# Mobile robot with arm, for tending machines

**Who needs it, and why**
- A system integrator fits it to one customer's machine shop. It carries small parts between machines and loads them, which people now do by hand.
- The first part is a turned blank, 32 mm across, 72 mm long, 130 g. Others follow, so the integrator needs free space for fixtures and tools.

**Volume**
- 10 a year.

**Driving**
- 1 m/s with 20 kg of parts aboard.
- At most 800 mm wide and 900 mm long with the arm parked. It turns on the spot inside a 1.1 m circle.
- Indoor concrete floor with local dips of 8 mm.
- 230 kg at most.
- 8 hours on a charge, on 24 V.

**Handling**
- Six-axis arm for 5 kg at the flange, tooling included. It may move more slowly above 2.5 kg.
- Wrist reach of at least 580 mm from the arm's first axis.
- It finds parts by itself and changes between two tools that it carries.
- Parts ride at a height of 700 to 900 mm.

**Interfaces**
- Tool flange: ISO 9409-1-31.5-4-M5.
- The arm must also fit the shop's fixed stands: four M10 bolts on a 160 mm square.

**Safety and abuse**
- It stops for people in its path, and goes on when they have left.
- Emergency stops within reach from the front and both sides, reset by hand.
- With the drives stopped, one person can free the arm and the wheels.
- The foremost device takes a push of 300 N, a struck front stop button 200 N, and the stored tools' support 200 N downward.

**Service**
- Batteries can be changed without removing the arm or the parts deck.

---

**1. What the brief really fixes**

Three demands pull against each other: 8 hours of energy, 230 kg, and an arm that must not rock a narrow vehicle. The load cases are:
- 5 kg at full stretch
- 20 kg on the deck at 1 m/s²
- a wheel over a dip
- the three knocks

**2. Two driven wheels in the middle, three castors**

A tricycle with a steered front wheel turns about its rear axle. With the castors' spacing, its front would sweep a radius of about 740 mm, a 1.48 m circle. Two driven wheels at mid-length turn the robot about its own middle. The antenna is then the farthest point, and the circle is about 0.97 m.

Rigid wheels between castors would hang free over a dip. So each drive swings on a pin 182 mm ahead of its axle. The spring is compressed by 30 mm at 9 N/mm, which gives 270 N. The levers make that 270 × 246/182 = 365 N at the tyre, and the drive's own weight brings it to about 420 N. The wheel can drop about 10 mm.

Each gearmotor lies 120 mm from the axle, near the pivot, so it moves only a third as far as the wheel. A 1:1 toothed belt joins them. The wheel's load goes into two 6004 bearings.

- **Needed:** the amplifiers speed the wheels up at 0.6 m/s². With about 283 kg and some 57 N of rolling drag, that asks (283 × 0.6 + 57) / 2 = 113 N of each tyre. That is 113 × 0.08 = 9 N·m, 7 of them for the ramp.
- **Available:** 24 N·m rated. Grip is about 184 N, but an 8 mm dip leaves 184 × 290/420 = 127 N, so the margin there is thin. A ramp of 1 m/s² would ask 170 N, 43 too many. Braking at 1 m/s² asks only (283 − 57) / 2 = 113 N, as the drag helps.

**3. Batteries, low and in a ring**

The estimated mean draw is 399 W with the arm always on. Eight hours at 80% depth need 399 × 8 / 0.8 = 4.0 kWh. Four strings of two 12 V, 45 Ah blocks hold 24 × 180 = 4.3 kWh. Three strings would last 6.5 hours.

Lithium would save some 50 kg and bring the robot under its mass limit. But that weight lies low and keeps the castors on the floor while the arm moves. Still, lithium must replace the lead: 263 − 50 = 213 kg. Each rear castor then loses 50 × 9.81 / 4 = 123 N and the front one twice that, while the lightest now keeps only 100 N as the arm moves: ballast of up to 17 kg, a slower arm or both have to be worked out.

The blocks stand round an empty middle, so every terminal lies behind a removable panel. Two clamping bars slide out sideways. The electronics tray stands on its own posts and stays in place.

**4. The arm at the rear, the deck in front**

An arm in the middle would split the deck. At the rear it stands near the two rear castors, where the castors' triangle is widest, and leaves a deck of 460 × 455 mm at 788 mm. One of its two pallets, 200 × 270 mm, is free for fixtures, and the left ledge can take a second tool rack. The farthest pallet nest is 533 mm from the waist axis and the farther tool 555 mm. The links give 75 + 270 + √(90² + 295²) = 653 mm.

The arm stands on a 30 mm riser and a 20 mm plate, on solid 30 mm rails. Even the whole 157 N·m peak on the plate's weakest section, 80 × 20 beside its opening (5,333 mm³), makes only 29 MPa. The tube frame warps in welding, so its feet and the plate's seat are faced afterwards.

**5. Joints: what they need and what they give**

Hollow strain wave units let the harness run through the first four axes. Rated torque is motor × ratio × 0.65, or the reducer's average if that is lower.

| Axis | Needed | Rated |
|---|---|---|
| Waist | about 10 N·m to accelerate | 91 |
| Shoulder | 5 kg × 9.81 × 0.79 m = 39, with the load's centre 130 beyond the flange, plus about 15 kg of arm at 0.30 m = 44; 83 in all | 91 |
| Elbow | 25 for the same load, about 12 for forearm and wrist | 48 |
| Roll | 5 kg may sit about 250 mm off the axis | 13 |
| Pitch | 5 kg may sit about 210 mm off the axis, 130 beyond the flange; the wrist itself takes about 0.5 | 11 |
| Flange | 5 kg may sit 100 mm off the axis | 5 |

The waist could be smaller, but it shares the shoulder's cartridge: one set of parts for two joints. All six axes have brakes.

On this base the controller locks the waist to 75°/s, the shoulder to 30°/s and the elbow to 40°/s. It moves the arm only while the wheels are braked. Above 2.5 kg it halves speeds and accelerations.

**6. Tools and sensing**

Camera, lights, distance sensor and changer ride on the flange. With the vacuum tool they weigh about 1.5 kg, which counts against the 5 kg. The cup holds about 10.6 N at 0.6 bar (15 mm across), against a 1.3 N blank. The gripper waits in a rack beside the deck.

**7. Stopping and freeing**

- Three stop buttons and the key switch open a relay that is reset by hand.
- The scanner has its own relay, which resets itself.
- A selector and a hold-to-run button release one arm brake at a time. Each wheel's gearmotor has a hand lever.

**8. Cables, hoses and air**

- Each joint has a six-core lead. One encoder lead runs from joint to joint.
- They part at Ø8 plugs or at the encoders' sockets. The plugs pass every liner and bush, so a lead can be drawn out and replaced by itself.
- The flange motor's leads lie in a flat spiral about the pitch axis, which winds and unwinds as the wrist turns.
- The camera cable and the changer's air tubes run outside and slide through sleeves. Their loops pay out as the wrist moves.

**Making ten a year**

- Floor plate, deck, pallets, rack: 6061 plate, laser cut and drilled in jigs.
- Covers: 2 mm 5052, laser cut; those with flanges are bent.
- Module frame: 6063 tube, sawn, welded, then faced and drilled.
- Arm links: A356 sand castings. Cores leave the harness room that milling from solid could not reach in one piece. They ask for draft and for stock on the seats.
- Joint housings: turned 6061. Wheel and rotor shafts, pivot pins: turned C45.
- Arm covers, cable liners, sonar pods: PA12, printed from powder.
- Bought: reducers, motors, brakes, encoders, gearmotors, castors, batteries, scanner, electronics, changer and gripper.

**Order of assembly**

1. Posts, castors and wheel drives onto the floor plate.
2. Batteries, fuses, clamping bars, tray and electronics.
3. Top plate, panels, wheels.
4. Inverter, compressor and arm amplifier. The welded frame goes over them, then the shelf.
5. Arm plate, riser, covers, deck.
6. Joint cartridges, then the arm from the foot outward, then camera and changer.
7. Vacuum tool, rack with the gripper, outside cables.

For service, the right side panel comes off first, and the battery plug behind it is pulled. The other panels follow with their rails, and the batteries leave through the openings.

**Check against the brief**

| Target | Verdict |
|---|---|
| 800 × 900 mm | Met: 710 over the tyres, about 835 from the scanner to the cable loop behind the arm; with a rear scanner as deep as the front one, 2 × (335 + 111) = 892 |
| 1.1 m turning circle | Met: about 0.97 m, arm parked |
| 1 m/s with 20 kg | Torque met: 9 of 24 N·m. Speed isn't shown: 1 m/s takes 119 rpm at the wheel and 2,390 at the motor, which the gearmotor's maker must confirm at 24 V. Grip to be tested |
| 8 mm dips | Contact met: about 10 mm of drop. In an 8 mm dip the tyre presses with only about 290 N, so its grip there is to be tested |
| 230 kg | **Missed:** about 263 kg estimated |
| 8 hours | 3.46 kWh / 399 W = 8.7 h new; to be tested. With a tenth of capacity lost, 7.8 h unless the arm goes to standby |
| 5 kg at the flange | To be tested: the shoulder needs about 83 of its 91 N·m, and that rests on an estimated arm mass. Rocking, and the wrist's reducer screws at peak torque, are to be tested too |
| 580 mm reach | Met: 653 mm |
| Parts at 700 to 900 mm | Met: deck at 788, pallets at 792 |
| Flange and foot pattern | Met: four M5 on a 31.5 mm circle with a 40 mm spigot; four 11 mm holes for M10 on a 160 mm square |
| Finding parts, two tools | Carried; finding to be tested |
| Person in the path | **Missed behind:** the scanner covers the front, but behind there is only sonar, which has no part in the safety circuit. A second safety scanner must cover the rear, beside the docking contacts; what both see beside the turning robot, and how it still docks, have to be worked out |
| Stops, manual release | Stops met: the side buttons sit in the module's side covers, 650 mm above the floor, and the front one at 708; ISO 13850 gives 600 to 1,700. On the platform's panels, at 355 mm, they would be too low to reach standing. A freed arm axis must be pushed through its reducer: to be tested. So is the push that moves the robot with both wheel levers latched open, against some 57 N of drag and two gearboxes |
| 300 N on the scanner | To be tested: it bears on a 2 mm panel through a 5 mm plate |
| 200 N on the front stop | To be tested: the console's sides bear under the beam |
| 200 N on the rack | To be tested: a prong sees only 47 MPa, but the screws have a lever of 5 mm, and one rivet nut may have to hold about 3 kN |
| Battery change | Met: arm and deck stay. The side blocks, 175 mm high with their terminals, leave between tyre and tray: 339 − 160 = 179 mm |
| 10 a year | Met: no hard tooling, only patterns and jigs |

The weak spots are mass, tyre grip and the arm's slow pace on this base. The end stops are not sized for a crash at full speed; the controller must brake before them. If it fails, nothing sure holds the arm, so pins and buffers have to be worked out for that crash and strengthened to suit.

**What comes next**

The model below has none of points 1 to 3 yet, and they hold up its release.

1. Place the rear scanner.
2. Size the end stops.
3. Choose the lithium blocks and work out the castors' loads.
4. Test the grip.

design.py (build123d, millimetres) builds the pieces and their assembly, and ends with product, the parts list, where each made piece names the folder of its shop programs. Its other words: bodies: what moves as one, the first standing still; joins: how the copies of a body hold; joints: a tree, each at 0 in the pose drawn; stops: copies that meet at the end of a range; couples: gears, screws, belts and cables; rolls: how it runs on the floor; springs: their two ends; cables: drawn only; order: each copy with the way it comes from, and how far; show: about six seconds of the product at work; along: threaded on before the wire is fixed; carries: the load of its use; yearly: how many are made in a year; spec: the ratings, loads, sizes and flows of such a product; drives: what moves each axis; tools: tool points with their payload. Part 1 of 7:

FILE: design.py
"""A differential-drive platform, a module with parts deck and tool rack, and a six-axis arm with camera and tool changer."""
import functools
import math
from bisect import bisect
from collections import Counter, namedtuple
from itertools import accumulate

from build123d import *

X, Y, Z = Vector(1, 0, 0), Vector(0, 1, 0), Vector(0, 0, 1)
UP, DOWN = (Align.CENTER, Align.CENTER, Align.MIN), (Align.CENTER, Align.CENTER, Align.MAX)
FLIP, HALF_TURN, SIDES = Rot(180, 0, 0), Rot(0, 0, 180), (1, -1)
CLEAR = {3: 3.4, 4: 4.5, 5: 5.5, 6: 6.6, 8: 9, 10: 11}  # ISO 273 medium
PITCH = {3: 0.5, 4: 0.7, 5: 0.8, 6: 1, 8: 1.25, 10: 1.5, 12: 1, 16: 1, 20: 1.5, 22: 1.5, 25: 1.5, 25.4: 0.794, 36: 1.5}
SHEET, BEND = 2, 2  # covers, and their inside bend radius
LEAD, SEAT_FIT, DOWEL_FIT = 0.5, 0.03, 0.02  # lead-in chamfers; how much tighter than its bearing or dowel a seat in aluminium is
STOP_PIN, STOP_PROUD, STOP_BOSS, BUFFER = (8, 30), 11, 9, (14, 10)  # end stops: hardened pins that meet through a polyurethane sleeve
Diamond = namedtuple("Diamond", "d length head across land collar collar_t")  # the second pin of a pair: its head bears on two lands, across the line to the round pin, and takes up the scatter of the holes' distance
ROLL_DIAMOND, SMALL_DIAMOND, LARGE_DIAMOND = Diamond(4, 12, 6, 3.97, 0.8, 6, 1), Diamond(6, 16, 8, 5.97, 1, 8, 1.5), Diamond(*STOP_PIN, STOP_PROUD, 7.95, 1.2, 10, 2)  # they take up 0.06, 0.08 and 0.14 either way
COLLAR_ROOM, COLLAR_SUNK = 0.5, 0.3  # a diamond pin's collar lies in a counterbore, captive under the piece that it locates
Key = namedtuple("Key", "w h length depth")  # DIN 6885 A, and the depth of its keyway in the shaft
HUB_KEY, PULLEY_KEY, BRAKE_KEY = Key(6, 6, 36, 3.5), Key(8, 7, 25, 4), Key(3, 3, 10, 1.8)
RivetNut = namedtuple("RivetNut", "hole length thread")  # as set in a 3 mm wall
RIVET_NUTS, RIVET_HEAD = {4: RivetNut(6, 8.7, 4.5), 5: RivetNut(7, 9.8, 5.5), 6: RivetNut(9, 11.2, 6.5)}, 0.8


def on(way, *points):
    """Seats for screws or holes at these points, with their heads toward way."""
    return [Location(Plane(tuple(p), z_dir=tuple(way))) for p in points]


def ring(pcd, count, z=0, start=0):
    return [Rot(0, 0, start + 360 * k / count) * Pos(pcd / 2, 0, z) for k in range(count)]


def within(frame, places):
    return [frame * place for place in places]


def lifted(places, height):
    return [place * Pos(0, 0, height) for place in places]


def flipped(places):
    return [place * FLIP for place in places]


def opposite(place):
    """The same place on the left side."""
    plane, left = Plane(place), lambda v: Vector(-v.X, v.Y, v.Z)
    return Location(Plane(left(plane.origin), left(plane.x_dir), left(plane.z_dir)))


def pair(*places):
    return [*places, *map(opposite, places)]


def grid(xs, ys, z=0):
    return [Pos(x, y, z) for x in xs for y in ys]


def both(value):
    return (value, -value)


def diamond_seat(round_pin, diamond):
    """The top of the diamond pin's collar, with x toward the round pin."""
    return Location(Plane(diamond.position, round_pin.position - diamond.position, Plane(diamond).z_dir)) * Pos(0, 0, -COLLAR_SUNK)


# Platform
BASE_W, BASE_L, CORNER_R, BASE_TOP = 596, 670, 48, 411
FLOOR_Z, FLOOR_T, TOP_T, TOP_EDGE = 138, 12, 8, 2  # the top edge's round stops short of the countersinks
FLOOR_TOP, POST_H = FLOOR_Z + FLOOR_T, BASE_TOP - TOP_T - FLOOR_Z - FLOOR_T
CORNER_X, CORNER_Y, SIDE_X, END_Y = BASE_W / 2 - CORNER_R, BASE_L / 2 - CORNER_R, BASE_W / 2, BASE_L / 2
CORNERS = [Pos(sx * CORNER_X, sy * CORNER_Y, FLOOR_TOP) * Rot(0, 0, 90 * k) for k, (sx, sy) in enumerate(((1, 1), (-1, 1), (-1, -1), (1, -1)))]
POST_WALL, POST_LIP, POST_LIP_T, POST_BOSS, LIP_SCREW = 4, 30, 5, 16, 19
POST_PORTS = [Rot(0, 0, a) * Pos(38, 0) for a in (15, 75)]
PANEL_ROWS, RAIL_ROW, RAIL_SCREW = (162, 268, 380), 22, 85
PANEL_RAIL, PANEL_RAIL_SCREWS = (15, 200, 30), grid([0], both(55))
TOP_RAILS = [Rot(0, 0, a) * Pos(SIDE_X - SHEET - PANEL_RAIL[0] / 2, 0, BASE_TOP - TOP_T) for a in (0, 180)]  # behind the side panels
FLOOR_RAILS = [Rot(0, 0, a) * Pos(END_Y - SHEET - PANEL_RAIL[0] / 2, 0, FLOOR_TOP) * FLIP for a in (-90, 90)]  # behind scanner and docking contacts
SIDE_PANELS, FRONT, REAR = [Location(), HALF_TURN], Location(), HALF_TURN
SIDE_PANEL_SCREWS = on(X, *((SIDE_X, y, z) for y in both(CORNER_Y - LIP_SCREW) for z in PANEL_ROWS))
SIDE_RAIL_SCREWS = on(X, *((SIDE_X, y, BASE_TOP - TOP_T - RAIL_ROW) for y in both(RAIL_SCREW)))
END_PANEL_SCREWS = on(-Y, *((x, -END_Y, z) for x in both(CORNER_X - LIP_SCREW) for z in PANEL_ROWS), *((x, -END_Y, FLOOR_TOP + RAIL_ROW) for x in both(RAIL_SCREW)))
FACE = lambda x, z: Location(Plane((x, -END_Y, z), X, -Y))  # a place on the front panel
PANEL_HOLE = 22.3  # IEC 60947-5-1, 22 mm
KEY_SWITCH, START_KNOB, CHARGE_SOCKET = FACE(0, 316), FACE(186, 356), FACE(-200, 352)
ISOLATOR, CHARGE_BLOCK = REAR * FACE(190, 290), REAR * FACE(0, 190)
DISPLAY, DISPLAY_WINDOW, DISPLAY_SCREWS = FACE(0, 372), (76, 24), grid(both(44), both(14))
FRONT_PODS, REAR_PODS = [FACE(x, 360) for x in both(110)], [FACE(x, 360) for x in (-160, 0, 160)]
POD_SCREWS, POD_TILT, POD_EYE = grid(both(24), [-14], -SHEET), 18, 18
SCANNER, SCANNER_SCREWS, SCANNER_PLATE = FACE(0, 226), grid(both(36), both(34), -SHEET), 5
CHARGE_SCREWS = grid(both(52), [0])
CASTOR_BAR, CASTOR_Y, CASTOR_X = (565, 100, 10), 274, 240
CASTOR_D, CASTOR_H, CASTOR_T, CASTOR_TRAIL, CASTOR_BOLTS = 100, 128, 4, 38, grid(both(30), both(40))
CASTORS = [Pos(x, y, CASTOR_H) for x, y in ((0, -CASTOR_Y), (CASTOR_X, CASTOR_Y), (-CASTOR_X, CASTOR_Y))]
CASTOR_HEADINGS = (65, 130, 110)
BAR_SCREWS = [Pos(x, -CASTOR_Y + y, CASTOR_H) for x in both(CASTOR_X - 30) for y in both(40)]
BATTERY, BATTERY_GAP, BATTERY_FRAME_T, BATTERY_POST, BATTERY_BAR = (165, 197, 170), 5, 4, 12, (40, 12)
BATTERY_PITCH, BATTERY_ROW = BATTERY[0] + BATTERY_GAP, (BATTERY[0] + BATTERY[1]) / 2 + BATTERY_GAP
HALF_RING = [*grid((-BATTERY_PITCH, 0, BATTERY_PITCH), [-BATTERY_ROW], FLOOR_TOP), Pos(BATTERY_PITCH, 0, FLOOR_TOP) * Rot(0, 0, 90)]
BATTERIES = HALF_RING + within(HALF_TURN, HALF_RING)  # a ring round an empty middle: every terminal lies behind a panel, clear of the tray
TERMINALS, TERMINAL_H, LUG_T = grid(both(58), [-72], BATTERY[2]), 5, 2  # plus and minus
LUG_HEADINGS, FUSED = ((45, 135), (0, 60), (75, 180), (270, 285), (150, 135), (0, 135), (150, 180), (270, 270)), (1, 3, 5, 7)  # at each battery; those whose plus carries a string's fuse
BAR_Z, BAR_ROWS, BAR_BOLT_X = FLOOR_TOP + BATTERY_FRAME_T + BATTERY[2], both(93), 262  # each bar holds one row of batteries and both side ones
BATTERY_POSTS, PAD, PAD_OFFSET = grid(both(BAR_BOLT_X), BAR_ROWS), (10, 6), 15  # the bars squeeze their foam to 4
TRAY_T, TRAY_Z, TRAY_POSTS, TRAY_HOLE = 5, 344, grid(both(55), both(35)), Pos(0, -15)  # the tray stands in the ring's middle, and stays when bars and batteries come out
FLOOR_HOLES, TOP_HOLES, SHELF_HOLES = grid(both(22), [-25]), [Pos(-135, 12), Pos(215, -150)], [Pos(-135, 55), Pos(-18, -220)]  # cable ways
GLAND, TOP_HOLE, SHELF_HOLE, TUBE_HOLE = 25, 64, 50, 13
BOARD, BOARD_AT, BOARD_SCREWS, BOARD_SPACER = (120, 80, 1.6), Pos(-120, -35, TRAY_Z), grid(both(55), both(35)), 10

# Wheel drive, drawn about the wheel's axis, with x across the platform
WHEEL_D, TYRE_W, RIM_D, WHEEL_X = 160, 45, 104, 310
AXLE = Pos(0, 0, WHEEL_D / 2)
SWING_X, SWING_T, CASE_T, CASE_POCKET, SWING_R, POCKET_R = 245, 16, 46, 30, 50, 37
CASE_X, BELT_SPAN = SWING_X + SWING_T, 120
PIVOT, PIVOT_D, PIVOT_LUG, PIVOT_BLOCK = (-182, 31), 20, 19, (60, 44, 45)
PIVOT_COLLAR, PIVOT_WASHER = (36, 6), (28, 10.5, 4)
PIVOT_X = SWING_X - PIVOT_COLLAR[1] - 1.5 - PIVOT_BLOCK[0] / 2
PIVOT_SCREWS = grid(both(20), both(16.5))
SPRING_Y, SPRING_X, SPRING_SEAT_Z, SPRING_D, SPRING_WIRE, SPRING_FREE = 64, SWING_X - 19, -14, 30, 3.5, 102  # 9 N/mm, 420 N on each tyre
SPRING_FITTED, SPRING_CUP, SWING_DROP = FLOOR_Z - WHEEL_D / 2 - SPRING_SEAT_Z, 4, 15  # the wheel drops 10 where the floor dips
SEAT_SCREW_Y, GUIDE_HOLE = 11, 17
SEAT_SCREWS = on(X, *((CASE_X, SPRING_Y + y, SPRING_SEAT_Z - 10) for y in both(SEAT_SCREW_Y)))
OUTWARD = lambda x, y=0, z=0: Location(Plane((x, y, z), Y, X))  # z points out of the right side
CASE_RIM = (SWING_R + POCKET_R) / 2
CASE_SCREWS = on(-X, *((SWING_X, y, z) for y in (-5, -BELT_SPAN / 2 - 5, -BELT_SPAN) for z in both(CASE_RIM)))
CASE_DOWELS = on(-X, (CASE_X, CASE_RIM, 0), (CASE_X, -BELT_SPAN - CASE_RIM, 0))  # they keep the two bearing seats in line
WHEEL_SEAT, BEARING_FLOAT = 42.02, 0.3  # 6004 bearings: the inner one is glued in, the outer one floats
GEARMOTOR_FLANGE, GEARMOTOR_SHAFT = 8, 20
GEARMOTOR_SCREWS, CAP_SCREWS, HUB_SCREWS = flipped(ring(84, 4, -GEARMOTOR_FLANGE, 45)), ring(34, 4), ring(38, 4, start=45)

# Module
MODULE_X, MODULE_FRONT, MODULE_REAR, DECK_X, DECK_REAR, STEP_Y = 280, -325, 332, 230, 130, 136
LEDGE_Z, REAR_TOP, DECK_Z, DECK_T, FRONT_TOP = 622, 708, 788, 6, 610
TUBE, TUBE_WALL, FRAME_FOOT_T, BEAM_H, FRAME_FACING = 30, 3, 8, 40, 4  # the frame's soles and the arm plate's seat are faced after welding, and all its holes are drilled then
FRAME_X, FRAME_Z, FRAME_TOP = DECK_X - SHEET - TUBE / 2, BASE_TOP + FRAME_FOOT_T, DECK_Z - DECK_T
POST_YS = (MODULE_FRONT + SHEET + TUBE / 2, DECK_REAR - SHEET - TUBE / 2, MODULE_REAR - SHEET - TUBE / 2)
FRAME_FEET = [Pos(s * FRAME_X, y, BASE_TOP) * Rot(0, 0, 90 - 90 * s) for s in SIDES for y in POST_YS]
FRAME_BOLT = Pos(34, 0, FRAME_FOOT_T)
COVER_ROWS, COVER_SCREW = (440, 585), 7
ARM_PLATE_T, SHELF_Z, SHELF_T = 20, 578, 4
ARM_RAIL_TOP = REAR_TOP - SHEET - ARM_PLATE_T
ARM_PLATE_BOLTS, REAR_TOP_SCREWS = grid(both(FRAME_X), (165, 275), REAR_TOP - SHEET), grid(both(185), (150, 315), REAR_TOP)
SHELF_SCREWS, DECK_SCREWS = grid(both(FRAME_X - TUBE), (-225, 80), SHELF_Z), grid(both(FRAME_X), (-275, -95, 80), DECK_Z)
LEDGE_MIDDLE, LEDGE_ROW, LEDGE_FLANGE, LEDGE_SCREW_ZS, LEDGE_FLANGE_YS = -95, FRAME_TOP - TUBE / 2, 40, (606, 592), (-100, 100, 212)
LEDGE_SCREW_YS, FLANGE_SEATS = [LEDGE_MIDDLE + y for y in (-147, -32, 32, 147)], on(X, *((MODULE_X, LEDGE_MIDDLE + y, z) for y in LEDGE_FLANGE_YS for z in LEDGE_SCREW_ZS))
VENT, VENT_D, FAN_SCREWS = Location(Plane((MODULE_X, -98, 503), Y, X)), 84, grid(both(41.25), both(41.25))
ARM_CABLE_HOLE = Pos(-252, 285, REAR_TOP)
SIDE_STOP = Location(Plane((MODULE_X, 175, 650), Y, X))  # high enough to reach standing; its lead passes under the arm rail
PALLET, PALLET_X, PALLET_Y = (200, 270, 4), 108, -165
PALLET_CLAMPS = [Pos(0, PALLET_Y + y, DECK_Z + PALLET[2]) for y in both(127)]
PALLET_PINS = [Pos(x + dx, PALLET_Y + dy, FRAME_TOP) for x in both(PALLET_X) for dx, dy in ((80, -120), (-60, 120))]  # a pallet fits one way round only
PALLET_KNOB = Pos(-22, -160, DECK_Z + PALLET[2])
WORKPIECE, NESTS = (32, 72), grid((105, 192), (-265, -168), DECK_Z + PALLET[2])
RACK_T, RACK_FORKS, RACK_GAP, RACK_PRONG, RACK_BACK, RACK_REACH, TOOL_X, RACK_PIN = 10, LEDGE_SCREW_YS[0::2], 62, 16, 18, 80, 288, 38
RACK_TOP = LEDGE_ROW + RACK_T / 2
BAY = lambda x, z: Location(Plane((x, MODULE_FRONT, z), X, -Y))  # a place at the front of the service bay
CONSOLE = (-102, 54, 662, 758)
CONSOLE_SCREWS, BAY_STOP, BAY_LAMP, BAY_BUTTON = [BAY(x, 751) for x in (-90, 42)], BAY(20, 708), BAY(-28, 708), BAY(-70, 708)
SOCKETS, ANTENNA_Z = [BAY(x, 758) * Pos(0, 0, -SHEET) for x in (-172, -135)], 756
ANTENNAS = [BAY(x, ANTENNA_Z) * Pos(0, 0, -SHEET) for x in both(-FRAME_X)]  # both front posts take one; the left has it, and a screw closes the right
BRAKE_SELECTOR, BRAKE_BUTTON = (Location(Plane((x, MODULE_REAR, 655), -X, Y)) for x in both(40))  # they open one brake of the arm at a time
Unit = namedtuple("Unit", "w d h at screw")  # a bought box with a foot strip on each side
UNITS = {
    "Computer": Unit(190, 180, 52, Pos(-110, 140, TRAY_Z), 4), "Wheel amplifier": Unit(100, 70, 32, Pos(150, -125, TRAY_Z), 4),
    "Safety relay": Unit(100, 45, 45, Pos(150, -20, TRAY_Z), 4), "Drive contactor": Unit(56, 50, 40, Pos(0, -185, TRAY_Z), 4),
    "Scanner relay": Unit(100, 45, 45, Pos(150, 55, TRAY_Z), 4), "Charge relay": Unit(60, 40, 36, Pos(52, 218, TRAY_Z), 4), "DC converter": Unit(120, 80, 36, Pos(140, 150, TRAY_Z), 4),
    "Main fuse": Unit(70, 20, 100, Pos(-269, 175, FLOOR_TOP) * Rot(0, 0, -90), 4), "Fuse block": Unit(110, 20, 100, Pos(269, -175, FLOOR_TOP) * Rot(0, 0, 90), 4),  # both face a side panel
    "Battery connector": Unit(110, 22, 50, Pos(283, 175, FLOOR_TOP) * Rot(0, 0, 90), 4), "Compressor relay": Unit(50, 50, 40, Pos(-115, 95, BASE_TOP), 5),
    "Inverter": Unit(330, 130, 110, Pos(0, -235, BASE_TOP), 5), "Air tank": Unit(330, 70, 12, Pos(0, -98, BASE_TOP), 5),
    "Compressor": Unit(200, 110, 115, Pos(50, 30, BASE_TOP), 5), "Arm amplifier": Unit(350, 170, 215, Pos(0, 228, BASE_TOP), 5),
    "Arm controller": Unit(130, 280, 100, Pos(90, -95, SHELF_Z), 4), "Arm power unit": Unit(110, 200, 110, Pos(-95, -90, SHELF_Z), 4),
    "Terminal row": Unit(110, 36, 8, Pos(95, -270, SHELF_Z), 4), "Regulator": Unit(40, 40, 44, Pos(-50, -270, SHELF_Z), 4),
    "Valve block": Unit(44, 56, 50, Pos(-128, -262, SHELF_Z), 4)}
UNIT_LIP = 14
unit_screws = lambda u: [Pos(s * (u.w + UNIT_LIP) / 2, k * s * max(u.d / 2 - 12, 0), 2) for s in SIDES for k in ((1, -1) if u.screw > 4 else (1,))]
TWINS = {"Wheel amplifier": [Pos(-300, 0)], "Drive contactor": [Pos(0, 80)]}  # from the first copy to the second
unit_places = lambda name: [shift * UNITS[name].at for shift in [Location(), *TWINS.get(name, [])]]
screws_on = lambda level: [at * p for name, u in UNITS.items() if u.at.position.Z == level for at in unit_places(name) for p in unit_screws(u)]

# Arm: sizes between the axes, and the angles at which it stands
ARM_Y, RISER = 232, (250, 196, 30)
SHOULDER_OUT, SHOULDER_Z, UPPER_L, ELBOW_UP, FORE_L, FLANGE_L = 75, 335, 270, 90, 295, 80
HEADING, LEAN, ELBOW_BEND = -3, 12, 2
FOOT = Pos(0, ARM_Y, REAR_TOP - SHEET + RISER[2])
TURRET = FOOT * Rot(0, 0, HEADING)
UPPER = TURRET * Pos(0, -SHOULDER_OUT, SHOULDER_Z) * Rot(LEAN, 0, 0)
ELBOW = UPPER * Pos(0, 0, UPPER_L) * Rot(ELBOW_BEND, 0, 0)
FORE = ELBOW * Pos(0, -FORE_L, ELBOW_UP)
WRIST = FORE * Rot(-LEAN - ELBOW_BEND, 0, 0)
TOOL = WRIST * Pos(0, 0, -FLANGE_L)
PACE = {"waist": (75, 120), "shoulder": (30, 50), "elbow": (40, 80), "forearm roll": (120, 240), "pitch": (120, 240), "flange": (200, 400)}  # the controller's limits on this platform, degrees/s and /s2
RISER_SINK, RISER_BOLTS, FOOT_BOLTS, FOOT_PINS = 11, grid(both(112), both(80)), grid(both(80), both(80)), [Pos(-55, 88), Pos(55, -88)]
RISER_PINS = [Pos(s * 112, -s * 30) for s in SIDES]

# Strain wave units
Reducer = namedtuple("Reducer", "flange thick pcd screw body depth face low bore shaft output out_pcd out_count out_screw input in_pcd")
Motor = namedtuple("Motor", "stator stack gap journal bearing brake brake_pcd")
LARGE, LARGE_MOTOR = Reducer(115, 9, 102, 4, 90, 27.5, 21, -33.5, 29, 35, 76, 57, 12, 4, 42, 35.5), Motor(85, 13, 63, 50, 65, 88, 78)
SMALL, SMALL_MOTOR = Reducer(95, 8, 84, 3, 74, 25.5, 19, -31.5, 21, 26, 62, 46, 8, 4, 34, 27.5), Motor(70, 10, 50, 40, 52, 74, 65)
ROLL = Reducer(84, 7, 74, 3, 64, 28.5, 20, -35.5, 19, 24, 54, 40, 12, 3, 32, 25.5)
MOUNT_T, PILOT, WEB, BEARING_W, BRAKE_L, ENCODER_L = 6, 3, 5, 7, 18, 15
stack_top = lambda r: r.low - 8.5
bearing_top = lambda r, m: stack_top(r) - m.stack - 7.5
tail = lambda r, m: bearing_top(r, m) - 10
flange_screws = lambda r: ring(r.pcd, 12, r.thick, 15)
output_screws = lambda r: ring(r.out_pcd, r.out_count, r.face)
input_screws = lambda r: flipped(ring(r.in_pcd, 6, r.low - WEB))
brake_screws = lambda r, m: flipped(ring(m.brake_pcd, 3, tail(r, m) - BRAKE_L))
encoder_screws = lambda r, m: flipped(ring(m.brake_pcd, 3, tail(r, m) - BRAKE_L - ENCODER_L, 60))
brake_key = lambda r, m: Location(Plane((m.journal / 2 - BRAKE_KEY.depth, 0, tail(r, m) - 10), Z, X))
hub_screw = lambda r, m: Rot(0, 0, 60) * OUTWARD(m.journal / 2 + 3, 0, tail(r, m) - BRAKE_L - 3.5)
PHASE_WINDOW, EARTH_FLAT, BUS_SOCKETS = 348, (3, 8), (140, 162, 200)  # degrees round a cartridge; depth and height of the flat for its earth tag
motor_earth = lambda r, m: Rot(0, 0, PHASE_WINDOW - 30) * OUTWARD(m.brake / 2 - EARTH_FLAT[0], 0, tail(r, m) + EARTH_FLAT[1] / 2)
BOND_TAG_T, BOND_BARREL, BOND_REACH, BOND_FAN = 0.8, 3.4, 12, 15  # each bond of the arm ends in a tag of its own; two on one screw lie so many degrees to either side
INLINE_PLUG, CLIP_T, CLIP_REACH = (8, 26), 1, 8.5  # the leads' plugs pass every liner and bush beside the other leads
IN_CLIP = Pos(-CLIP_REACH, 0, CLIP_T + INLINE_PLUG[0] / 2) * Rot(90, 0, 0)
FOOT_H, FOOT_R, FOOT_FLANGE, SEAM_R, GAP, LINK_WALL, OUTPUT_WALL = 180, 97, 18, 104, 2, 5, 10
JOINT_X, UPPER_FACE, COVER_X = 60, 158, 142  # the rims of shoulder and elbow; the upper arm's outer face, and its covers' seat
ELBOW_FRONT, ELBOW_REAR, ELBOW_CAP_X, ELBOW_EDGE = -99, 70, -57, 20
J1 = Pos(0, 0, FOOT_H + GAP + PILOT - LARGE.face)
J2, J2_OUT = (OUTWARD(JOINT_X + GAP + PILOT - LARGE.face, y, z) for y, z in ((-SHOULDER_OUT, SHOULDER_Z), (0, 0)))
J3, J3_OUT = (OUTWARD(JOINT_X + GAP + PILOT - SMALL.face, 0, z) for z in (0, UPPER_L))
J4 = Location(Plane((0, ELBOW_FRONT - GAP - PILOT + ROLL.face, ELBOW_UP), X, -Y))
J4_OUT = Pos(0, FORE_L, -ELBOW_UP) * J4
DISC_D, DISC_T, STOP_PCD, FOOT_RECESS = 180, PILOT + OUTPUT_WALL, 160, 10
DISC_SCREWS = flipped(ring(STOP_PCD, 6, FOOT_H + GAP + 6.5, 15))
ZERO_LUG = Location(Plane((0, 5 - SEAM_R, FOOT_H + GAP / 2), X, -Y))  # half on the foot, half on the turret
FOOT_STOP, TURRET_STOP = Pos(-STOP_PCD / 2, 0, FOOT_H - FOOT_RECESS), Pos(0, -STOP_PCD / 2, FOOT_H + GAP) * FLIP
stop_at = lambda x, y, z, radius, lean: Pos(0, y, z) * Rot(lean, 0, 0) * OUTWARD(x, 0, radius)
SHOULDER_STOP_R, ELBOW_STOP_R, ARM_STOP_X = 77, 66, 75  # each stop is met 2 degrees behind its limit
SHOULDER_STOPS = [stop_at(JOINT_X, -SHOULDER_OUT, SHOULDER_Z, SHOULDER_STOP_R, a) for a in (175, 220)]
ARM_STOPS = flipped([stop_at(ARM_STOP_X, 0, 0, SHOULDER_STOP_R, a) for a in both(30)] + [stop_at(ARM_STOP_X, 0, UPPER_L, ELBOW_STOP_R, 180 + a) for a in both(26)])
ELBOW_STOP = stop_at(JOINT_X, 0, 0, ELBOW_STOP_R, 66.5)
TURRET_CAP_X, TURRET_OPENING = -108, 80  # a hand reaches the harness and the shoulder's plug here
TURRET_CAP = OUTWARD(TURRET_CAP_X, -SHOULDER_OUT, 316) * FLIP
TURRET_CAP_SCREWS, TURRET_PLUG = ring(92, 4, 4, 45), Rot(0, 0, 16) * Pos(97, 0, 201) * Rot(0, 65, 0)
PLUG_FACE, PLUG_T = Location(Plane((-134, 0, 58), -Y, -X)), 4
PLUG_SCREWS, POWER_PLUG, SIGNAL_PLUG, AIR_INLET = grid(both(47), both(38), PLUG_T), Pos(16, -8, PLUG_T), Pos(-24, -16, PLUG_T), Pos(-24, 16, PLUG_T)
POWER_PLUG_D = 36
BACKUP_SCREWS = flipped(grid((-6, 34), [23], -2))
TOP_EARTH, SHELF_EARTH, PLUG_EARTH = Pos(-205, -200, BASE_TOP) * Rot(0, 0, -90), Pos(-70, 100, SHELF_Z) * Rot(0, 0, -90), Pos(-9, 1) * Rot(0, 180, 0)
TURRET_EARTH, EARTH_POCKET = TURRET_CAP * Pos(44, 0, -6) * HALF_TURN, (10, 10, 6)  # sunk under the cap: width, run and depth
UPPER_EARTH = J2_OUT * Pos(41.5, 0, LARGE.face + OUTPUT_WALL) * Rot(0, 0, 90 + BOND_FAN)  # under the shoulder's cover

# Outer bodies of the links. Rows: place along the link, two sizes across, two sizes along the pull, fullness, parting
NECK_ROWS = [(179, -104, 104, -104, 104, 2, 0), (196, -103, 103, -103, 103, 2, 0), (215, -93, 98, -92, 92, 2.1, 0), (238, -74, 104, -84, 64, (2.6, 2.2), 0),
             (262, -54, 114, -82, 52, (3.2, 2.4), 0), (300, -26, 110, -76, 46, 3, 0), (345, 24, 98, -52, 36, 3, 0)]
BULB_ROWS = [(63, 335, 66), (32, 332, 71), (0, 329, 75), (-32, 326, 72), (-62, 323, 67.5), (-88, 319, 61), (-108, 316, 52), (-122, 314, 39), (-130, 313, 20)]  # x, height, radius
UPPER_ENDS, UPPER_FLANK, UPPER_HUBS = (76, 60), 700, ((0, 132), (UPPER_L, 111))
UPPER_ROWS = [(74, 22), (80, 12), (90, 5), (102, 1.5), (114, 0), (126, 1), (138, 3.5), (150, 8), (UPPER_FACE, 17)]  # x, inset
UPPER_ROOM = [(79, 26), (84, 16), (92, 10), (103, 6.5), (114, 5), (126, 6), (137, 8.5), (147, 12.5), (153, 20)]
Lid = namedtuple("Lid", "z seam_z seam opening floor screws")
LIDS = [Lid(0, -12, 80, 104, 93, ((36, 49), (-36, 49), (0, -61))), Lid(UPPER_L, UPPER_L + 5, 70, 76, 58, ((31, -38), (-31, -38), (0, 46)))]
lid_screws = lambda lid: on(X, *((COVER_X + 6, y, lid.z + z) for y, z in lid.screws))
UPPER_PLUGS, UPPER_PLUG_SINK = on(X, *((COVER_X + 2, y, 208) for y in both(50))), 13
UPPER_PLUG_BOSS = UPPER_PLUG_SINK / 2 + 3.5  # inside, round each counterbore
ELBOW_ROWS = [(-102, 38, 139, -51, 51, 5, 0), (-40, 27, 139, -54, 54, 5, 0), (25, 21, 137, -55, 55, 5.5, 0), (70, 23, 132, -55, 55, 6, 0), (110, 27, 125, -53, 53, 5, 0)]
ELBOW_CAP_SCREWS, ELBOW_PLUG = flipped(within(OUTWARD(ELBOW_CAP_X - 6), ring(94, 3, start=30))), Pos(0, 5, 135.5)
TIE_MOUNT, TIE_SCREW, TIE_SEAT = Pos(34, 64, 129.5), Pos(-12, 0), 10  # over the rear wall, which takes its screw
ROLL_MARKS = [(43.5, z) for z in both(43.5)]  # the marks are notches across the roll joint's seam, in line at its zero
ELBOW_NOTCH = OUTWARD(ELBOW_CAP_X) * Rot(0, 0, 112) * Pos(41, 0) * FLIP  # the harness passes the brake here
ROLL_MOTOR, ROLL_PLATE_T, ROLL_WINDOW = (-25.5, 60.4), 10, (-47, 22, 38.5, 113)
BACKWARD = lambda x, y, z: Location(Plane((x, y, z), X, Y))  # z points to the rear
ROLL_PLATE_Y, ROLL_HUB_D, ROLL_TUBE_FLANGE = ELBOW_REAR + ROLL_PLATE_T, 46, 6.5
ROLL_TUBE_SCREWS = flipped(ring(39, 3, ROLL.low - WEB - ROLL_TUBE_FLANGE, 30))
ROLL_PLATE_SCREWS = on(Y, *((x, ROLL_PLATE_Y, z) for x, z in ((31, 48), (31, 106), (-12, 119))))
ROLL_DOWELS = on(Y, *((x, ELBOW_REAR, z) for x, z in ((31, 62), (-22, 118))))
LINER_BEARING = (17, 23, 4)  # 6703, in the roll tube's end
ELBOW_COVER_SCREWS = on(Y, *((x, ROLL_PLATE_Y + 6, z) for x, z in ((33, 77), (-32, 111))))
ELBOW_EARTH = Location(Plane((45, ELBOW_REAR, 78), Z, Y))  # under the rear cover
ROLL_SPAN, ROLL_CABLE_HOLE = math.hypot(ROLL_MOTOR[0], ELBOW_UP - ROLL_MOTOR[1]), on(Y, (-34, ROLL_PLATE_Y, 94))
ROLL_BUSH, PITCH_BUSH = (16, 14, 10), (20, 18, 20)  # plastic bushes keep the wrist's leads off the metal: outside, bore, length
FORE_REAR, FORK, CHEEK_X, CROTCH_Y, FORE_COVER_R, PITCH_SPAN = FORE_L + ELBOW_FRONT - GAP, 33, 43, 70, 44, 111
FORE_ROWS = [(-47, -52, 52, -47, 47, 6, 0), (20, -52, 52, -47.5, 47.5, 6, 0), (110, -52, 52, -49.5, 49.5, 5.5, 0), (155, -51, 51, -50, 50, 4.5, 0), (FORE_REAR + 3, -50, 50, -50, 50, 4.5, 0)]
FORE_BOSSES = pair(OUTWARD(CHEEK_X, 175))
FORE_COVER_ROWS = [(CHEEK_X, 0), (52, 1), (60, 4), (65, 11)]  # x, inset
FORE_COVER_SCREWS, FORE_COVER_SINK = on(X, *((CHEEK_X + 10, y, z) for y, z in ((-38.5, 0), (55, 37), (55, -37)))), 6.2
PITCH_SERVO, PITCH_PLATE_SCREWS = OUTWARD(CHEEK_X, PITCH_SPAN), grid(both(14), both(32), 3)
FORE_EARTH = Location(Plane((-CHEEK_X, 76, -32), Y, -X))  # under the left cover, as are the clips for the plugs of the pitch and flange servos
FORE_CLIPS = [Location(Plane((-CHEEK_X, y, s * z), Z * s, -X)) for y, z in ((113, 29.5), (61, 15.5)) for s in SIDES]
MANIFOLD, MANIFOLD_PORTS, MANIFOLD_SCREWS = Pos(0, 100, 47), grid(both(6.5), (-12, 0, 12), 8), grid([0], both(23), 8)
WRIST_R, WRIST_X, NOSE_D, NOSE_Z, WRIST_BORE, TRUNNION_D = 45, 31.5, 61, -60, 46, 30
TRUNNION, TRUNNION_FLANGE, TRUNNION_SCREWS = OUTWARD(-CHEEK_X) * FLIP, (52, 3), ring(43, 4, 3, 45)
PITCH_STOP_R, PITCH_GROOVE = 33, (8, 5, 240)  # a screw in the left cheek runs in this groove of the wrist: width, depth, arc
PITCH_STOP = TRUNNION * Pos(PITCH_STOP_R, 0)
J5, J5_SCREWS, J5_OUT_SCREWS = OUTWARD(CHEEK_X), ring(59, 8, 5, 22.5), flipped(ring(23, 6, -16.5))
J6_SCREWS, J6_MOTOR_Z, J6_MOTOR_SCREWS = flipped(ring(53, 6, NOSE_Z - 10)), -46, ring(37, 2, 4, 45)
J6_SERVO = Pos(0, 0, J6_MOTOR_Z) * FLIP * Rot(0, 0, 90)
J6_SET_SCREW = J6_SERVO * OUTWARD(10.5, 0, 9)
FLANGE_THREADS, FLANGE_PIN, FLANGE_SCREWS = ring(31.5, 4, start=45), Pos(15.75, 0), flipped([Rot(0, 0, a) * Pos(15, 0, 4.2) for a in (90, 180, 270)])  # ISO 9409-1-31.5-4-M5
Servo = namedtuple("Servo", "frame corner stator brake encoder shaft")
SERVO, WRIST_SERVO = Servo(40, 51, 42, 18, 16, 19), Servo(36, 44, 40, 18, 16, 16)
SERVO_SCREWS, SHAFT_FLAT = ring(46, 2, start=45), 0.5
Belt = namedtuple("Belt", "pitch width teeth span")
WHEEL_BELT, ROLL_BELT, PITCH_BELT = Belt(8, 20, (24, 24), BELT_SPAN), Belt(3, 6, (40, 25), ROLL_SPAN), Belt(3, 6, (24, 24), PITCH_SPAN)
Pulley = namedtuple("Pulley", "pitch teeth bore hub hub_l face screw key")
PULLEYS = {"Wheel pulley": Pulley(8, 24, 24, 38, 6, 21, 4, PULLEY_KEY.w), "Gearmotor pulley": Pulley(8, 24, GEARMOTOR_SHAFT, 34, 6, 21, 4, 6), "Roll pulley": Pulley(3, 40, 25, 35, 5, 7, 3, 0),
           "Roll motor pulley": Pulley(3, 25, 6, 16, 5, 7, 3, 0), "Pitch pulley": Pulley(3, 24, 6, 16, 5, 7, 3, 0)}
PULLEY_FLANGE = 0.8

# Tooling, about the tool flange's face
WRIST_PLATE_T, CHANGER_D, MASTER_H, ADAPTER_H, TOOL_PLATE_T = 6, 56, 28, 22, 8
LOCK_DEPTH, LOCK_BALL, LOCK_PCD = 8, 5, 15.8  # the changer's ball lock
LOCK = Pos(0, 0, -WRIST_PLATE_T - MASTER_H - LOCK_DEPTH)
LOCK_BALLS, LOCK_PISTON = within(LOCK, ring(LOCK_PCD, 3)), LOCK_PCD - LOCK_BALL
CHANGER_PINS = [Rot(0, 0, a) * Pos(22, 0) for a in (90, 250)]  # they take the torque, and let a tool on one way round only
FLANGE_PILOT = (19.99, 14, 5)  # in the flange's recess 20 H7: diameter, length, and how far it enters
CAMERA_AT, CAMERA_PLATE_X, FRONT_PLATE_Y, LIGHT_Z, BRACKET_T = Pos(63, 16), 80, -45, -115, 3
CAMERA_PLATE_SCREWS = on(X, *((CAMERA_PLATE_X + BRACKET_T, y, -WRIST_PLATE_T / 2) for y in (0, 32)))
CAMERA_SCREWS = on(X, *((CAMERA_PLATE_X + BRACKET_T, 16, z) for z in (-16, -40)))
FRONT_PLATE_SCREWS = on(-Y, *((x, FRONT_PLATE_Y - BRACKET_T, -WRIST_PLATE_T / 2) for x in (-16, 46)))
LASER_AT, LASER_SCREWS = Location(Plane((44, FRONT_PLATE_Y - BRACKET_T, -91), X, -Y)), flipped(grid(both(12), [0], -BRACKET_T))
HANGER, HANGER_SCREWS = Pos(70, -24), grid(both(4.5), [0])
LIGHTS, LIGHT_SCREWS = [Pos(51, -24, LIGHT_Z - BRACKET_T), Pos(96, 16, LIGHT_Z - BRACKET_T) * Rot(0, 0, 90), Pos(52, 56, LIGHT_Z - BRACKET_T)], grid((-22, 2), [0], BRACKET_T)
LIGHT_FRAME_SCREWS = flipped(within(HANGER, lifted(HANGER_SCREWS, LIGHT_Z - BRACKET_T)))
GUIDE, GUIDE_SCREWS = OUTWARD(CAMERA_PLATE_X + BRACKET_T, 78, -46), grid(both(4.5), [0], 2.8)
ARM_TOOL, RACK_TOOL = TOOL * Pos(0, 0, -WRIST_PLATE_T - MASTER_H - ADAPTER_H), Pos(TOOL_X, RACK_FORKS[1], RACK_TOP + TOOL_PLATE_T)  # tops of the two tool plates
ADAPTER_SCREWS, TOOL_SCREWS = flipped(ring(44, 4, -TOOL_PLATE_T, 45)), grid([0], both(9))
SUCTION, VACUUM_BLOCK_H, GRIPPER_H, JAW_Y, JAW_STROKE = Pos(0, -20), 30, 72, 9, 5
VACUUM_PORT = SUCTION * OUTWARD(11, 0, -TOOL_PLATE_T - 10)  # toward the fork's open side
JAWS = [RACK_TOOL * Rot(0, 0, a) * Pos(0, JAW_Y, -TOOL_PLATE_T - GRIPPER_H) for a in (0, 180)]
FINGER_SCREWS = on(Y, *((0, 7, z) for z in (-5, -13)))


def profile(*points, rounds=()):
    """A half section to revolve about Z; rounds: (point, radius) pairs."""
    with BuildSketch() as sketch:
        Polygon(*points, align=None)
        for point, radius in rounds:
            fillet(sketch.vertices().sort_by_distance((*point, 0))[0], radius)
    return Plane.XZ * sketch.sketch


def sleeve(outside, inside, low, high, lead=0.0):
    """The half section of a ring, with a lead-in at its outer edges."""
    a, b = outside / 2, inside / 2
    return profile((b, low), (a - lead, low), *([(a, low + lead), (a, high - lead)] if lead else []), (a - lead, high), (b, high))


def patch(x0, x1, y0, y1, radius=0, plane=Plane.XY):
    with BuildSketch() as sketch:
        with Locations(((x0 + x1) / 2, (y0 + y1) / 2)):
            RectangleRounded(abs(x1 - x0), abs(y1 - y0), radius) if radius else Rectangle(abs(x1 - x0), abs(y1 - y0))
    return plane * sketch.sketch


def folded(*points):
    """The section of a bent sheet, which lies to the left of the line through the points."""
    line = [Vector(*p) for p in points]
    ways = [(b - a).normalized() for a, b in zip(line, line[1:])]
    lefts = [Z.cross(w) * SHEET for w in ways]
    other = [line[0] + lefts[0], *(p + a + b for p, a, b in zip(line[1:], lefts, lefts[1:])), line[-1] + lefts[-1]]
    with BuildSketch() as sketch:
        Polygon(*[tuple(p)[:2] for p in line + other[::-1]], align=None)
        for p, q, a, b in zip(line[1:], other[1:], ways, ways[1:]):
            for corner, radius in zip((p, q), (BEND + SHEET, BEND) if a.cross(b).Z > 0 else (BEND, BEND + SHEET)):
                fillet(sketch.vertices().sort_by_distance(corner)[0], radius)
    return sketch.sketch


def block(x0, x1, y0, y1, z0, z1, radius=0, mode=Mode.ADD):
    extrude(patch(x0, x1, y0, y1, radius, Plane.XY.offset(z0)), z1 - z0, dir=Z, mode=mode)


def boss(places, d, height):
    with Locations(*places):
        Cylinder(d / 2, height, align=UP)


def drill(places, d, depth):
    with Locations(*places):
        Cylinder(d / 2, depth, align=DOWN, mode=Mode.SUBTRACT)


def lead_in(places, d):
    with Locations(*places):
        Cone(d / 2 - 0.1, d / 2 + LEAD, LEAD + 0.1, align=DOWN, mode=Mode.SUBTRACT)


def pin_holes(places, diamond, depth):
    """The holes into which a round and a diamond pin are pressed."""
    drill(places, diamond.d - DOWEL_FIT, depth)
    drill(places[1:], diamond.collar + COLLAR_ROOM, diamond.collar_t + COLLAR_SUNK)


def stop_holes(places, fit=DOWEL_FIT):
    drill(places, STOP_PIN[0] - fit, STOP_PIN[1] - STOP_PROUD + 1)


def sunk_hole(places, d, head, depth):
    drill(places, d, depth)
    with Locations(*places):
        Cone(d / 2, head / 2, (head - d) / 2, align=DOWN, mode=Mode.SUBTRACT)


def countersink(places, d, depth, tapped=False):
    """For ISO 10642 heads, 2.24 d across."""
    sunk_hole(places, d if tapped else CLEAR[d], 2.24 * d, depth)


def rivet_nut_holes(places, d):
    sunk_hole(places, RIVET_NUTS[d].hole, RIVET_NUTS[d].hole + 2 * RIVET_HEAD, TUBE_WALL)


# Standard parts

@functools.cache
def make_screw(name):
    kind, size = name.split()
    d, length = (float(v) for v in size.lstrip("M").split("x"))
    r, tip, socket = d / 2, 0.12 * d, {3: 2.5, 4: 3, 5: 4, 6: 5, 8: 6, 10: 8}.get(d, 2.5)
    shank = [(0, -length), (0.2 * r, -length), (r, 0.8 * d - length)] if kind == "TAPPING" else [(0, -length), (r - tip, -length), (r, tip - length)]
    with BuildPart() as screw:
        if kind == "ISO4762":
            head, top = {3: 5.5, 4: 7, 5: 8.5, 6: 10, 8: 13, 10: 16}[d] / 2, d
            revolve(profile(*shank, (r, 0), (head, 0), (head, 0.9 * d), (head - 0.1 * d, d), (0, d)), Axis.Z)
        elif kind == "ISO10642":
            top, socket = 0, 0.62 * d
            revolve(profile(*shank, (r, -0.62 * d), (1.12 * d, 0), (0, 0)), Axis.Z)
        elif kind == "ISO4026":
            top, socket = 0, d / 2
            revolve(profile(*shank, (r, 0), (0, 0)), Axis.Z)
        else:  # button and pan heads
            top, socket = (0.55 * d, 0.62 * d) if kind == "ISO7380" else (0.8 * d, 0.5 * d)
            revolve(profile(*shank, (r, 0), (0.95 * d, 0), (0.95 * d, 0.15 * d), (0.75 * d, 0.7 * top), (0.42 * d, top), (0, top)), Axis.Z)
        with BuildSketch(Plane.XY.offset(top)):
            RegularPolygon(socket / 2, 6, major_radius=False)
        extrude(amount=-0.4 * d, mode=Mode.SUBTRACT)
    return screw.part


def make_nut(d=8, flats=13, height=6.8):
    with BuildPart() as nut:  # ISO 4032 M8, unless other sizes are given
        with BuildSketch():
            RegularPolygon(flats / 2, 6, major_radius=False)
            Circle(d / 2, mode=Mode.SUBTRACT)
        extrude(amount=height)
    return nut.part


def make_rivet_nut(d):
    hole, length, thread = RIVET_NUTS[d]
    r, collar, neck = hole / 2, 0.675 * hole, d / 2 + 0.35
    with BuildPart() as nut:  # as set: its neck has folded to a collar behind the wall
        revolve(profile((neck, 0), (r + RIVET_HEAD, 0), (r, -RIVET_HEAD), (r, -TUBE_WALL), (collar, -TUBE_WALL), (collar, -TUBE_WALL - 1), (r - 0.05, -TUBE_WALL - 1), (r - 0.05, -length),
                        (d / 2, -length), (d / 2, thread - length), (neck, thread - length)), Axis.Z)
    return nut.part


def make_clinch_nut():
    with BuildPart() as nut:  # M3
        revolve(profile((1.5, -0.9), (2.1, -0.9), (2.1, 0), (3.15, 0), (3.15, 1.5), (1.5, 1.5)), Axis.Z)
    return nut.part


def make_gland():
    with BuildPart() as gland:  # M25 x 1.5; its seal is closed on the cable
        revolve(profile((8.9, -9), (GLAND / 2, -9), (GLAND / 2, 0), (14.5, 0), (14.5, 23), (10, 30), (7.5, 30), (7.5, 22), (8.9, 20)), Axis.Z)
        with Locations((0, 0, 1), (0, 0, 11)):
            add(make_nut(GLAND, 30, 6))
    return gland.part


def make_earth_tag(d=4, eye=9.5, thick=1, barrel=5.6, reach=13.7):
    neck = eye / 2 + d - 1.25
    with BuildPart() as tag:  # M4, unless other sizes are given
        with BuildSketch():
            Circle(eye / 2)
            add(patch(0, neck + 0.6, -eye / 4, eye / 4))
            Circle(d / 2 + 0.15, mode=Mode.SUBTRACT)
        extrude(amount=thick)
        boss([OUTWARD(neck, 0, barrel / 2)], barrel, reach - neck)  # crimp barrel
    return tag.part


def make_bond_tag():
    return make_earth_tag(4, 8, BOND_TAG_T, BOND_BARREL, BOND_REACH)

def make_motor_earth_tag():
    return make_earth_tag(3, 6, 1, 3.4, 9)


def make_inline_plug():
    r, half = INLINE_PLUG[0] / 2, INLINE_PLUG[1] / 2
    with BuildPart() as plug:  # both halves, mated
        revolve(profile((0, -half), (r - 1, -half), (r, 2 - half), (r, 4), (r - 0.5, 4), (r - 0.5, 5), (r, 5), (r, half - 2), (r - 1, half), (0, half)), Axis.Z)
    return plug.part


def make_plug_clip():
    with BuildPart() as clip:
        block(-CLIP_REACH - 1, 3, -3, 3, 0, CLIP_T, 1)
        boss([IN_CLIP * Pos(0, 0, -3)], INLINE_PLUG[0] + 2 * CLIP_T - 0.2, 6)
        drill([IN_CLIP * Pos(0, 0, 3)], INLINE_PLUG[0], 6)
        drill([Pos(0, 0, CLIP_T)], CLEAR[3], CLIP_T)
    return clip.part


def lug_tongue():
    with BuildSketch() as tongue:
        Circle(6.5)
        add(patch(0, 11, -3.5, 3.5))
        Circle(3.2, mode=Mode.SUBTRACT)
    return tongue.sketch


def make_battery_lug():
    with BuildPart() as lug:
        extrude(lug_tongue(), LUG_T)
        boss([OUTWARD(10, 0, 2.5)], 8, 10)  # crimp barrel
    return lug.part


def make_string_fuse():
    with BuildPart() as fuse:
        extrude(lug_tongue(), LUG_T)
        block(10, 44, -9, 9, -4, 8, 2)
    return fuse.part


def make_ring(outside, inside, height, lead=0.0):
    """Washers, spacers, ring nuts and bearing rings."""
    with BuildPart() as part:
        revolve(sleeve(outside, inside, 0, height, lead), Axis.Z)
    return part.part


def make_dowel(d, length):
    return make_ring(d, 0, length, 0.1 * d)


def make_diamond_pin(p):
    r, land, waist, tip = p.across / 2, p.land / 2, 0.35 * p.d, p.head - p.length
    with BuildPart() as pin:  # collar and shank lie below z = 0
        with BuildSketch():
            Polygon((waist, 0), (land, r), (-land, r), (-waist, 0), (-land, -r), (land, -r), align=None)
        extrude(amount=p.head)
        revolve(profile((0, 0), (r, 0), (r, p.head - 2), (r - 0.8, p.head), (0, p.head)), Axis.Z, mode=Mode.INTERSECT)
        revolve(profile((0, tip), (0.4 * p.d, tip), (p.d / 2, tip + 0.1 * p.d), (p.d / 2, -p.collar_t), (p.collar / 2, -p.collar_t), (p.collar / 2, 0), (0, 0)), Axis.Z)
    return pin.part


def make_spring():
    return make_ring(SPRING_D, SPRING_D - 2 * SPRING_WIRE, SPRING_FITTED)


def make_inner_ring(bore, outside, width):
    return make_ring(bore + 0.32 * (outside - bore), bore, width)


def make_outer_ring(bore, outside, width):
    return make_ring(outside, bore + 0.32 * (outside - bore) + 0.2, width, 0.3)


def make_key(k):
    with BuildPart() as key:
        with BuildSketch():
            SlotOverall(k.length, k.w)
        extrude(amount=k.h)
    return key.part


def make_pulley(p):
    pitch_r = p.teeth * p.pitch / (2 * math.pi)
    tip, top = pitch_r - 0.12 * p.pitch, p.hub_l + 2 * PULLEY_FLANGE + p.face
    with BuildPart() as pulley:
        with BuildSketch(Plane.XY.offset(p.hub_l + PULLEY_FLANGE)):
            Circle(tip)
            with PolarLocations(tip - 0.1 * p.pitch, p.teeth):
                Circle(0.31 * p.pitch, mode=Mode.SUBTRACT)
        extrude(amount=p.face)
        boss([Pos(0, 0, p.hub_l), Pos(0, 0, top - PULLEY_FLANGE)], 2 * round(pitch_r + 0.55 * p.pitch), PULLEY_FLANGE)
        Cylinder(p.hub / 2, p.hub_l, align=UP)
        drill([Pos(0, 0, top)], p.bore, top)
        drill([OUTWARD(p.hub / 2, 0, p.hub_l / 2)], p.screw, p.hub / 2)
        if p.key:
            block(-p.key / 2, p.key / 2, 0, p.bore / 2 + 0.45 * p.key, 0, top, mode=Mode.SUBTRACT)
    return pulley.part


def make_belt(b):
    """The loop round a pulley at the origin and one on +x; its teeth are left off"""
    r1, r2 = (n * b.pitch / (2 * math.pi) - 0.12 * b.pitch for n in b.teeth)
    lean = math.asin((r1 - r2) / b.span)
    with BuildPart() as belt:
        for out, mode in ((0.35 * b.pitch, Mode.ADD), (0, Mode.SUBTRACT)):
            (x1, y1), (x2, y2) = ((x + (r + out) * math.sin(lean), (r + out) * math.cos(lean)) for x, r in ((0, r1), (b.span, r2)))
            with BuildSketch():
                with BuildLine():
                    Line((x1, y1), (x2, y2))
                    ThreePointArc((x2, y2), (b.span + r2 + out, 0), (x2, -y2))
                    Line((x2, -y2), (x1, -y1))
                    ThreePointArc((x1, -y1), (-r1 - out, 0), (x1, y1))
                make_face()
            extrude(amount=b.width / 2, both=True, mode=mode)
    return belt.part


def make_operator(*outline):
    """The front of a 22 mm panel device, on its M22 x 1.5 barrel."""
    with BuildPart() as operator:
        revolve(profile((0, -14), (11, -14), (11, 0), *outline, (0, outline[-1][1])), Axis.Z)
    return operator.part


def make_contact_block():
    with BuildPart() as contacts:
        boss([Pos(0, 0, -SHEET - 6)], 29, 6)
        block(-15, 15, -13, 13, -SHEET - 27, -SHEET - 6, 2)
        drill([Pos(0, 0, -SHEET)], 22, 13)
    return contacts.part


def make_knob():
    return make_operator((15, 0), (15, 8), (12.5, 9), (12, 20), (10, 22))


def make_isolator():
    with BuildPart() as isolator:
        add(make_operator((24, 0), (24, 8), (16, 10), (16, 16)))
        block(-24, 24, -5, 5, 16, 32, 3)
    return isolator.part


def make_isolator_body():
    with BuildPart() as switch:
        boss([Pos(0, 0, -SHEET) * FLIP], 50, 28)
        drill([Pos(0, 0, -SHEET)], 22, 13)
    return switch.part


def make_lamp():
    return make_operator((14.5, 0), (14.5, 8), (12, 9), (11, 16), (6, 19))


def make_reset_button():
    return make_operator((14.5, 0), (14.5, 10), (11, 10), (11, 12))


def make_stop_collar():
    return make_operator((24, 0), (24, 4), (17, 18), (13, 20))


def make_stop_mushroom():
    with BuildPart() as head:
        revolve(profile((0, 20), (10, 20), (10, 28), (18, 30), (18, 41), (0, 43), rounds=[((18, 41), 6)]), Axis.Z)
    return head.part


def make_side_stop():
    with BuildPart() as button:
        add(make_operator((14.5, 0), (14.5, 8), (11, 9), (11, 13), (15.5, 14), (15.5, 32), (13, 35)))
        drill(ring(33, 10, 35), 4, 16)  # grip flutes
    return button.part


def make_key_switch():
    with BuildPart() as switch:
        add(make_operator((14.5, 0), (14.5, 8), (11, 12), (8, 12), (8, 18)))
        extrude(patch(-11, 11, 24, 48, 9, Plane.YZ), 1.2, both=True)
        block(-1.2, 1.2, -4, 4, 17, 27)
    return switch.part


def make_charge_socket():
    with BuildPart() as socket:
        add(make_operator((17, 0), (17, 5), (14, 6), (14, 20), (10, 24)))
        with Locations(Pos(-18, 6, 16) * Rot(0, 25, 0)):
            Torus(13, 1.6)  # keeper of the dust cap
    return socket.part


# Platform

FLOOR_PORTS, TOP_PORTS = ([c * p for c in CORNERS for p in POST_PORTS] + [r * p for r in rails for p in PANEL_RAIL_SCREWS] for rails in (FLOOR_RAILS, TOP_RAILS))
level_with = lambda z, places: [Pos(p.position.X, p.position.Y, z) for p in places]


def base_outline():
    return patch(-SIDE_X, SIDE_X, -END_Y, END_Y, CORNER_R)


def make_floor_plate():
    with BuildPart() as plate:
        extrude(base_outline(), FLOOR_T)
        top = functools.partial(level_with, FLOOR_T)
        countersink(flipped(level_with(0, FLOOR_PORTS + BATTERY_POSTS + TRAY_POSTS)), 6, FLOOR_T)
        countersink(top(c * b for c in CASTORS for b in CASTOR_BOLTS), 8, FLOOR_T, tapped=True)  # these screws stay in, as the castors' studs
        drill(top(BAR_SCREWS + grid(both(SPRING_X), [SPRING_Y])), 8, FLOOR_T)
        drill(top(Pos(x, PIVOT[0]) * p for x in both(PIVOT_X) for p in PIVOT_SCREWS), 6, FLOOR_T)
        drill(top(FLOOR_HOLES), GLAND, FLOOR_T)
        drill(top(screws_on(FLOOR_TOP)), 4, FLOOR_T)
    return plate.part


def make_top_plate():
    with BuildPart() as plate:
        extrude(base_outline(), TOP_T)
        fillet(plate.faces().sort_by(Axis.Z)[-1].edges(), TOP_EDGE)
        top = functools.partial(level_with, TOP_T)
        countersink(top(TOP_PORTS), 6, TOP_T)
        drill(top(f * FRAME_BOLT for f in FRAME_FEET), 8, TOP_T)
        drill(top(screws_on(BASE_TOP)), 5, TOP_T)
        drill(top([TOP_EARTH]), 4, TOP_T)
        drill(top(TOP_HOLES), TOP_HOLE, TOP_T)
    return plate.part


def post_section():
    seat = CORNER_R - SHEET
    with BuildSketch() as section:
        Circle(CORNER_R)
        Circle(CORNER_R - POST_WALL, mode=Mode.SUBTRACT)
        Rectangle(CORNER_R, CORNER_R, align=Align.MIN, mode=Mode.INTERSECT)
        add(patch(seat - POST_LIP_T, seat, -POST_LIP, 5))
        add(patch(-POST_LIP, 5, seat - POST_LIP_T, seat))
        with Locations(*POST_PORTS):
            Circle(POST_BOSS / 2)
    return section.sketch


def make_corner_post():
    with BuildPart() as post:
        extrude(post_section(), POST_H)
        drill(lifted(POST_PORTS, POST_H) + flipped(POST_PORTS), 6, 22)
        for z in PANEL_ROWS:
            drill(on(X, (CORNER_R - SHEET, -LIP_SCREW, z - FLOOR_TOP)) + on(Y, (-LIP_SCREW, CORNER_R - SHEET, z - FLOOR_TOP)), 5, POST_LIP_T)
    return post.part


def make_panel_rail():
    with BuildPart() as rail:
        Box(*PANEL_RAIL, align=DOWN)
        drill(PANEL_RAIL_SCREWS, 6, 22)
        drill(on(X, *((PANEL_RAIL[0] / 2, y, -RAIL_ROW) for y in both(RAIL_SCREW))), 5, PANEL_RAIL[0])
    return rail.part
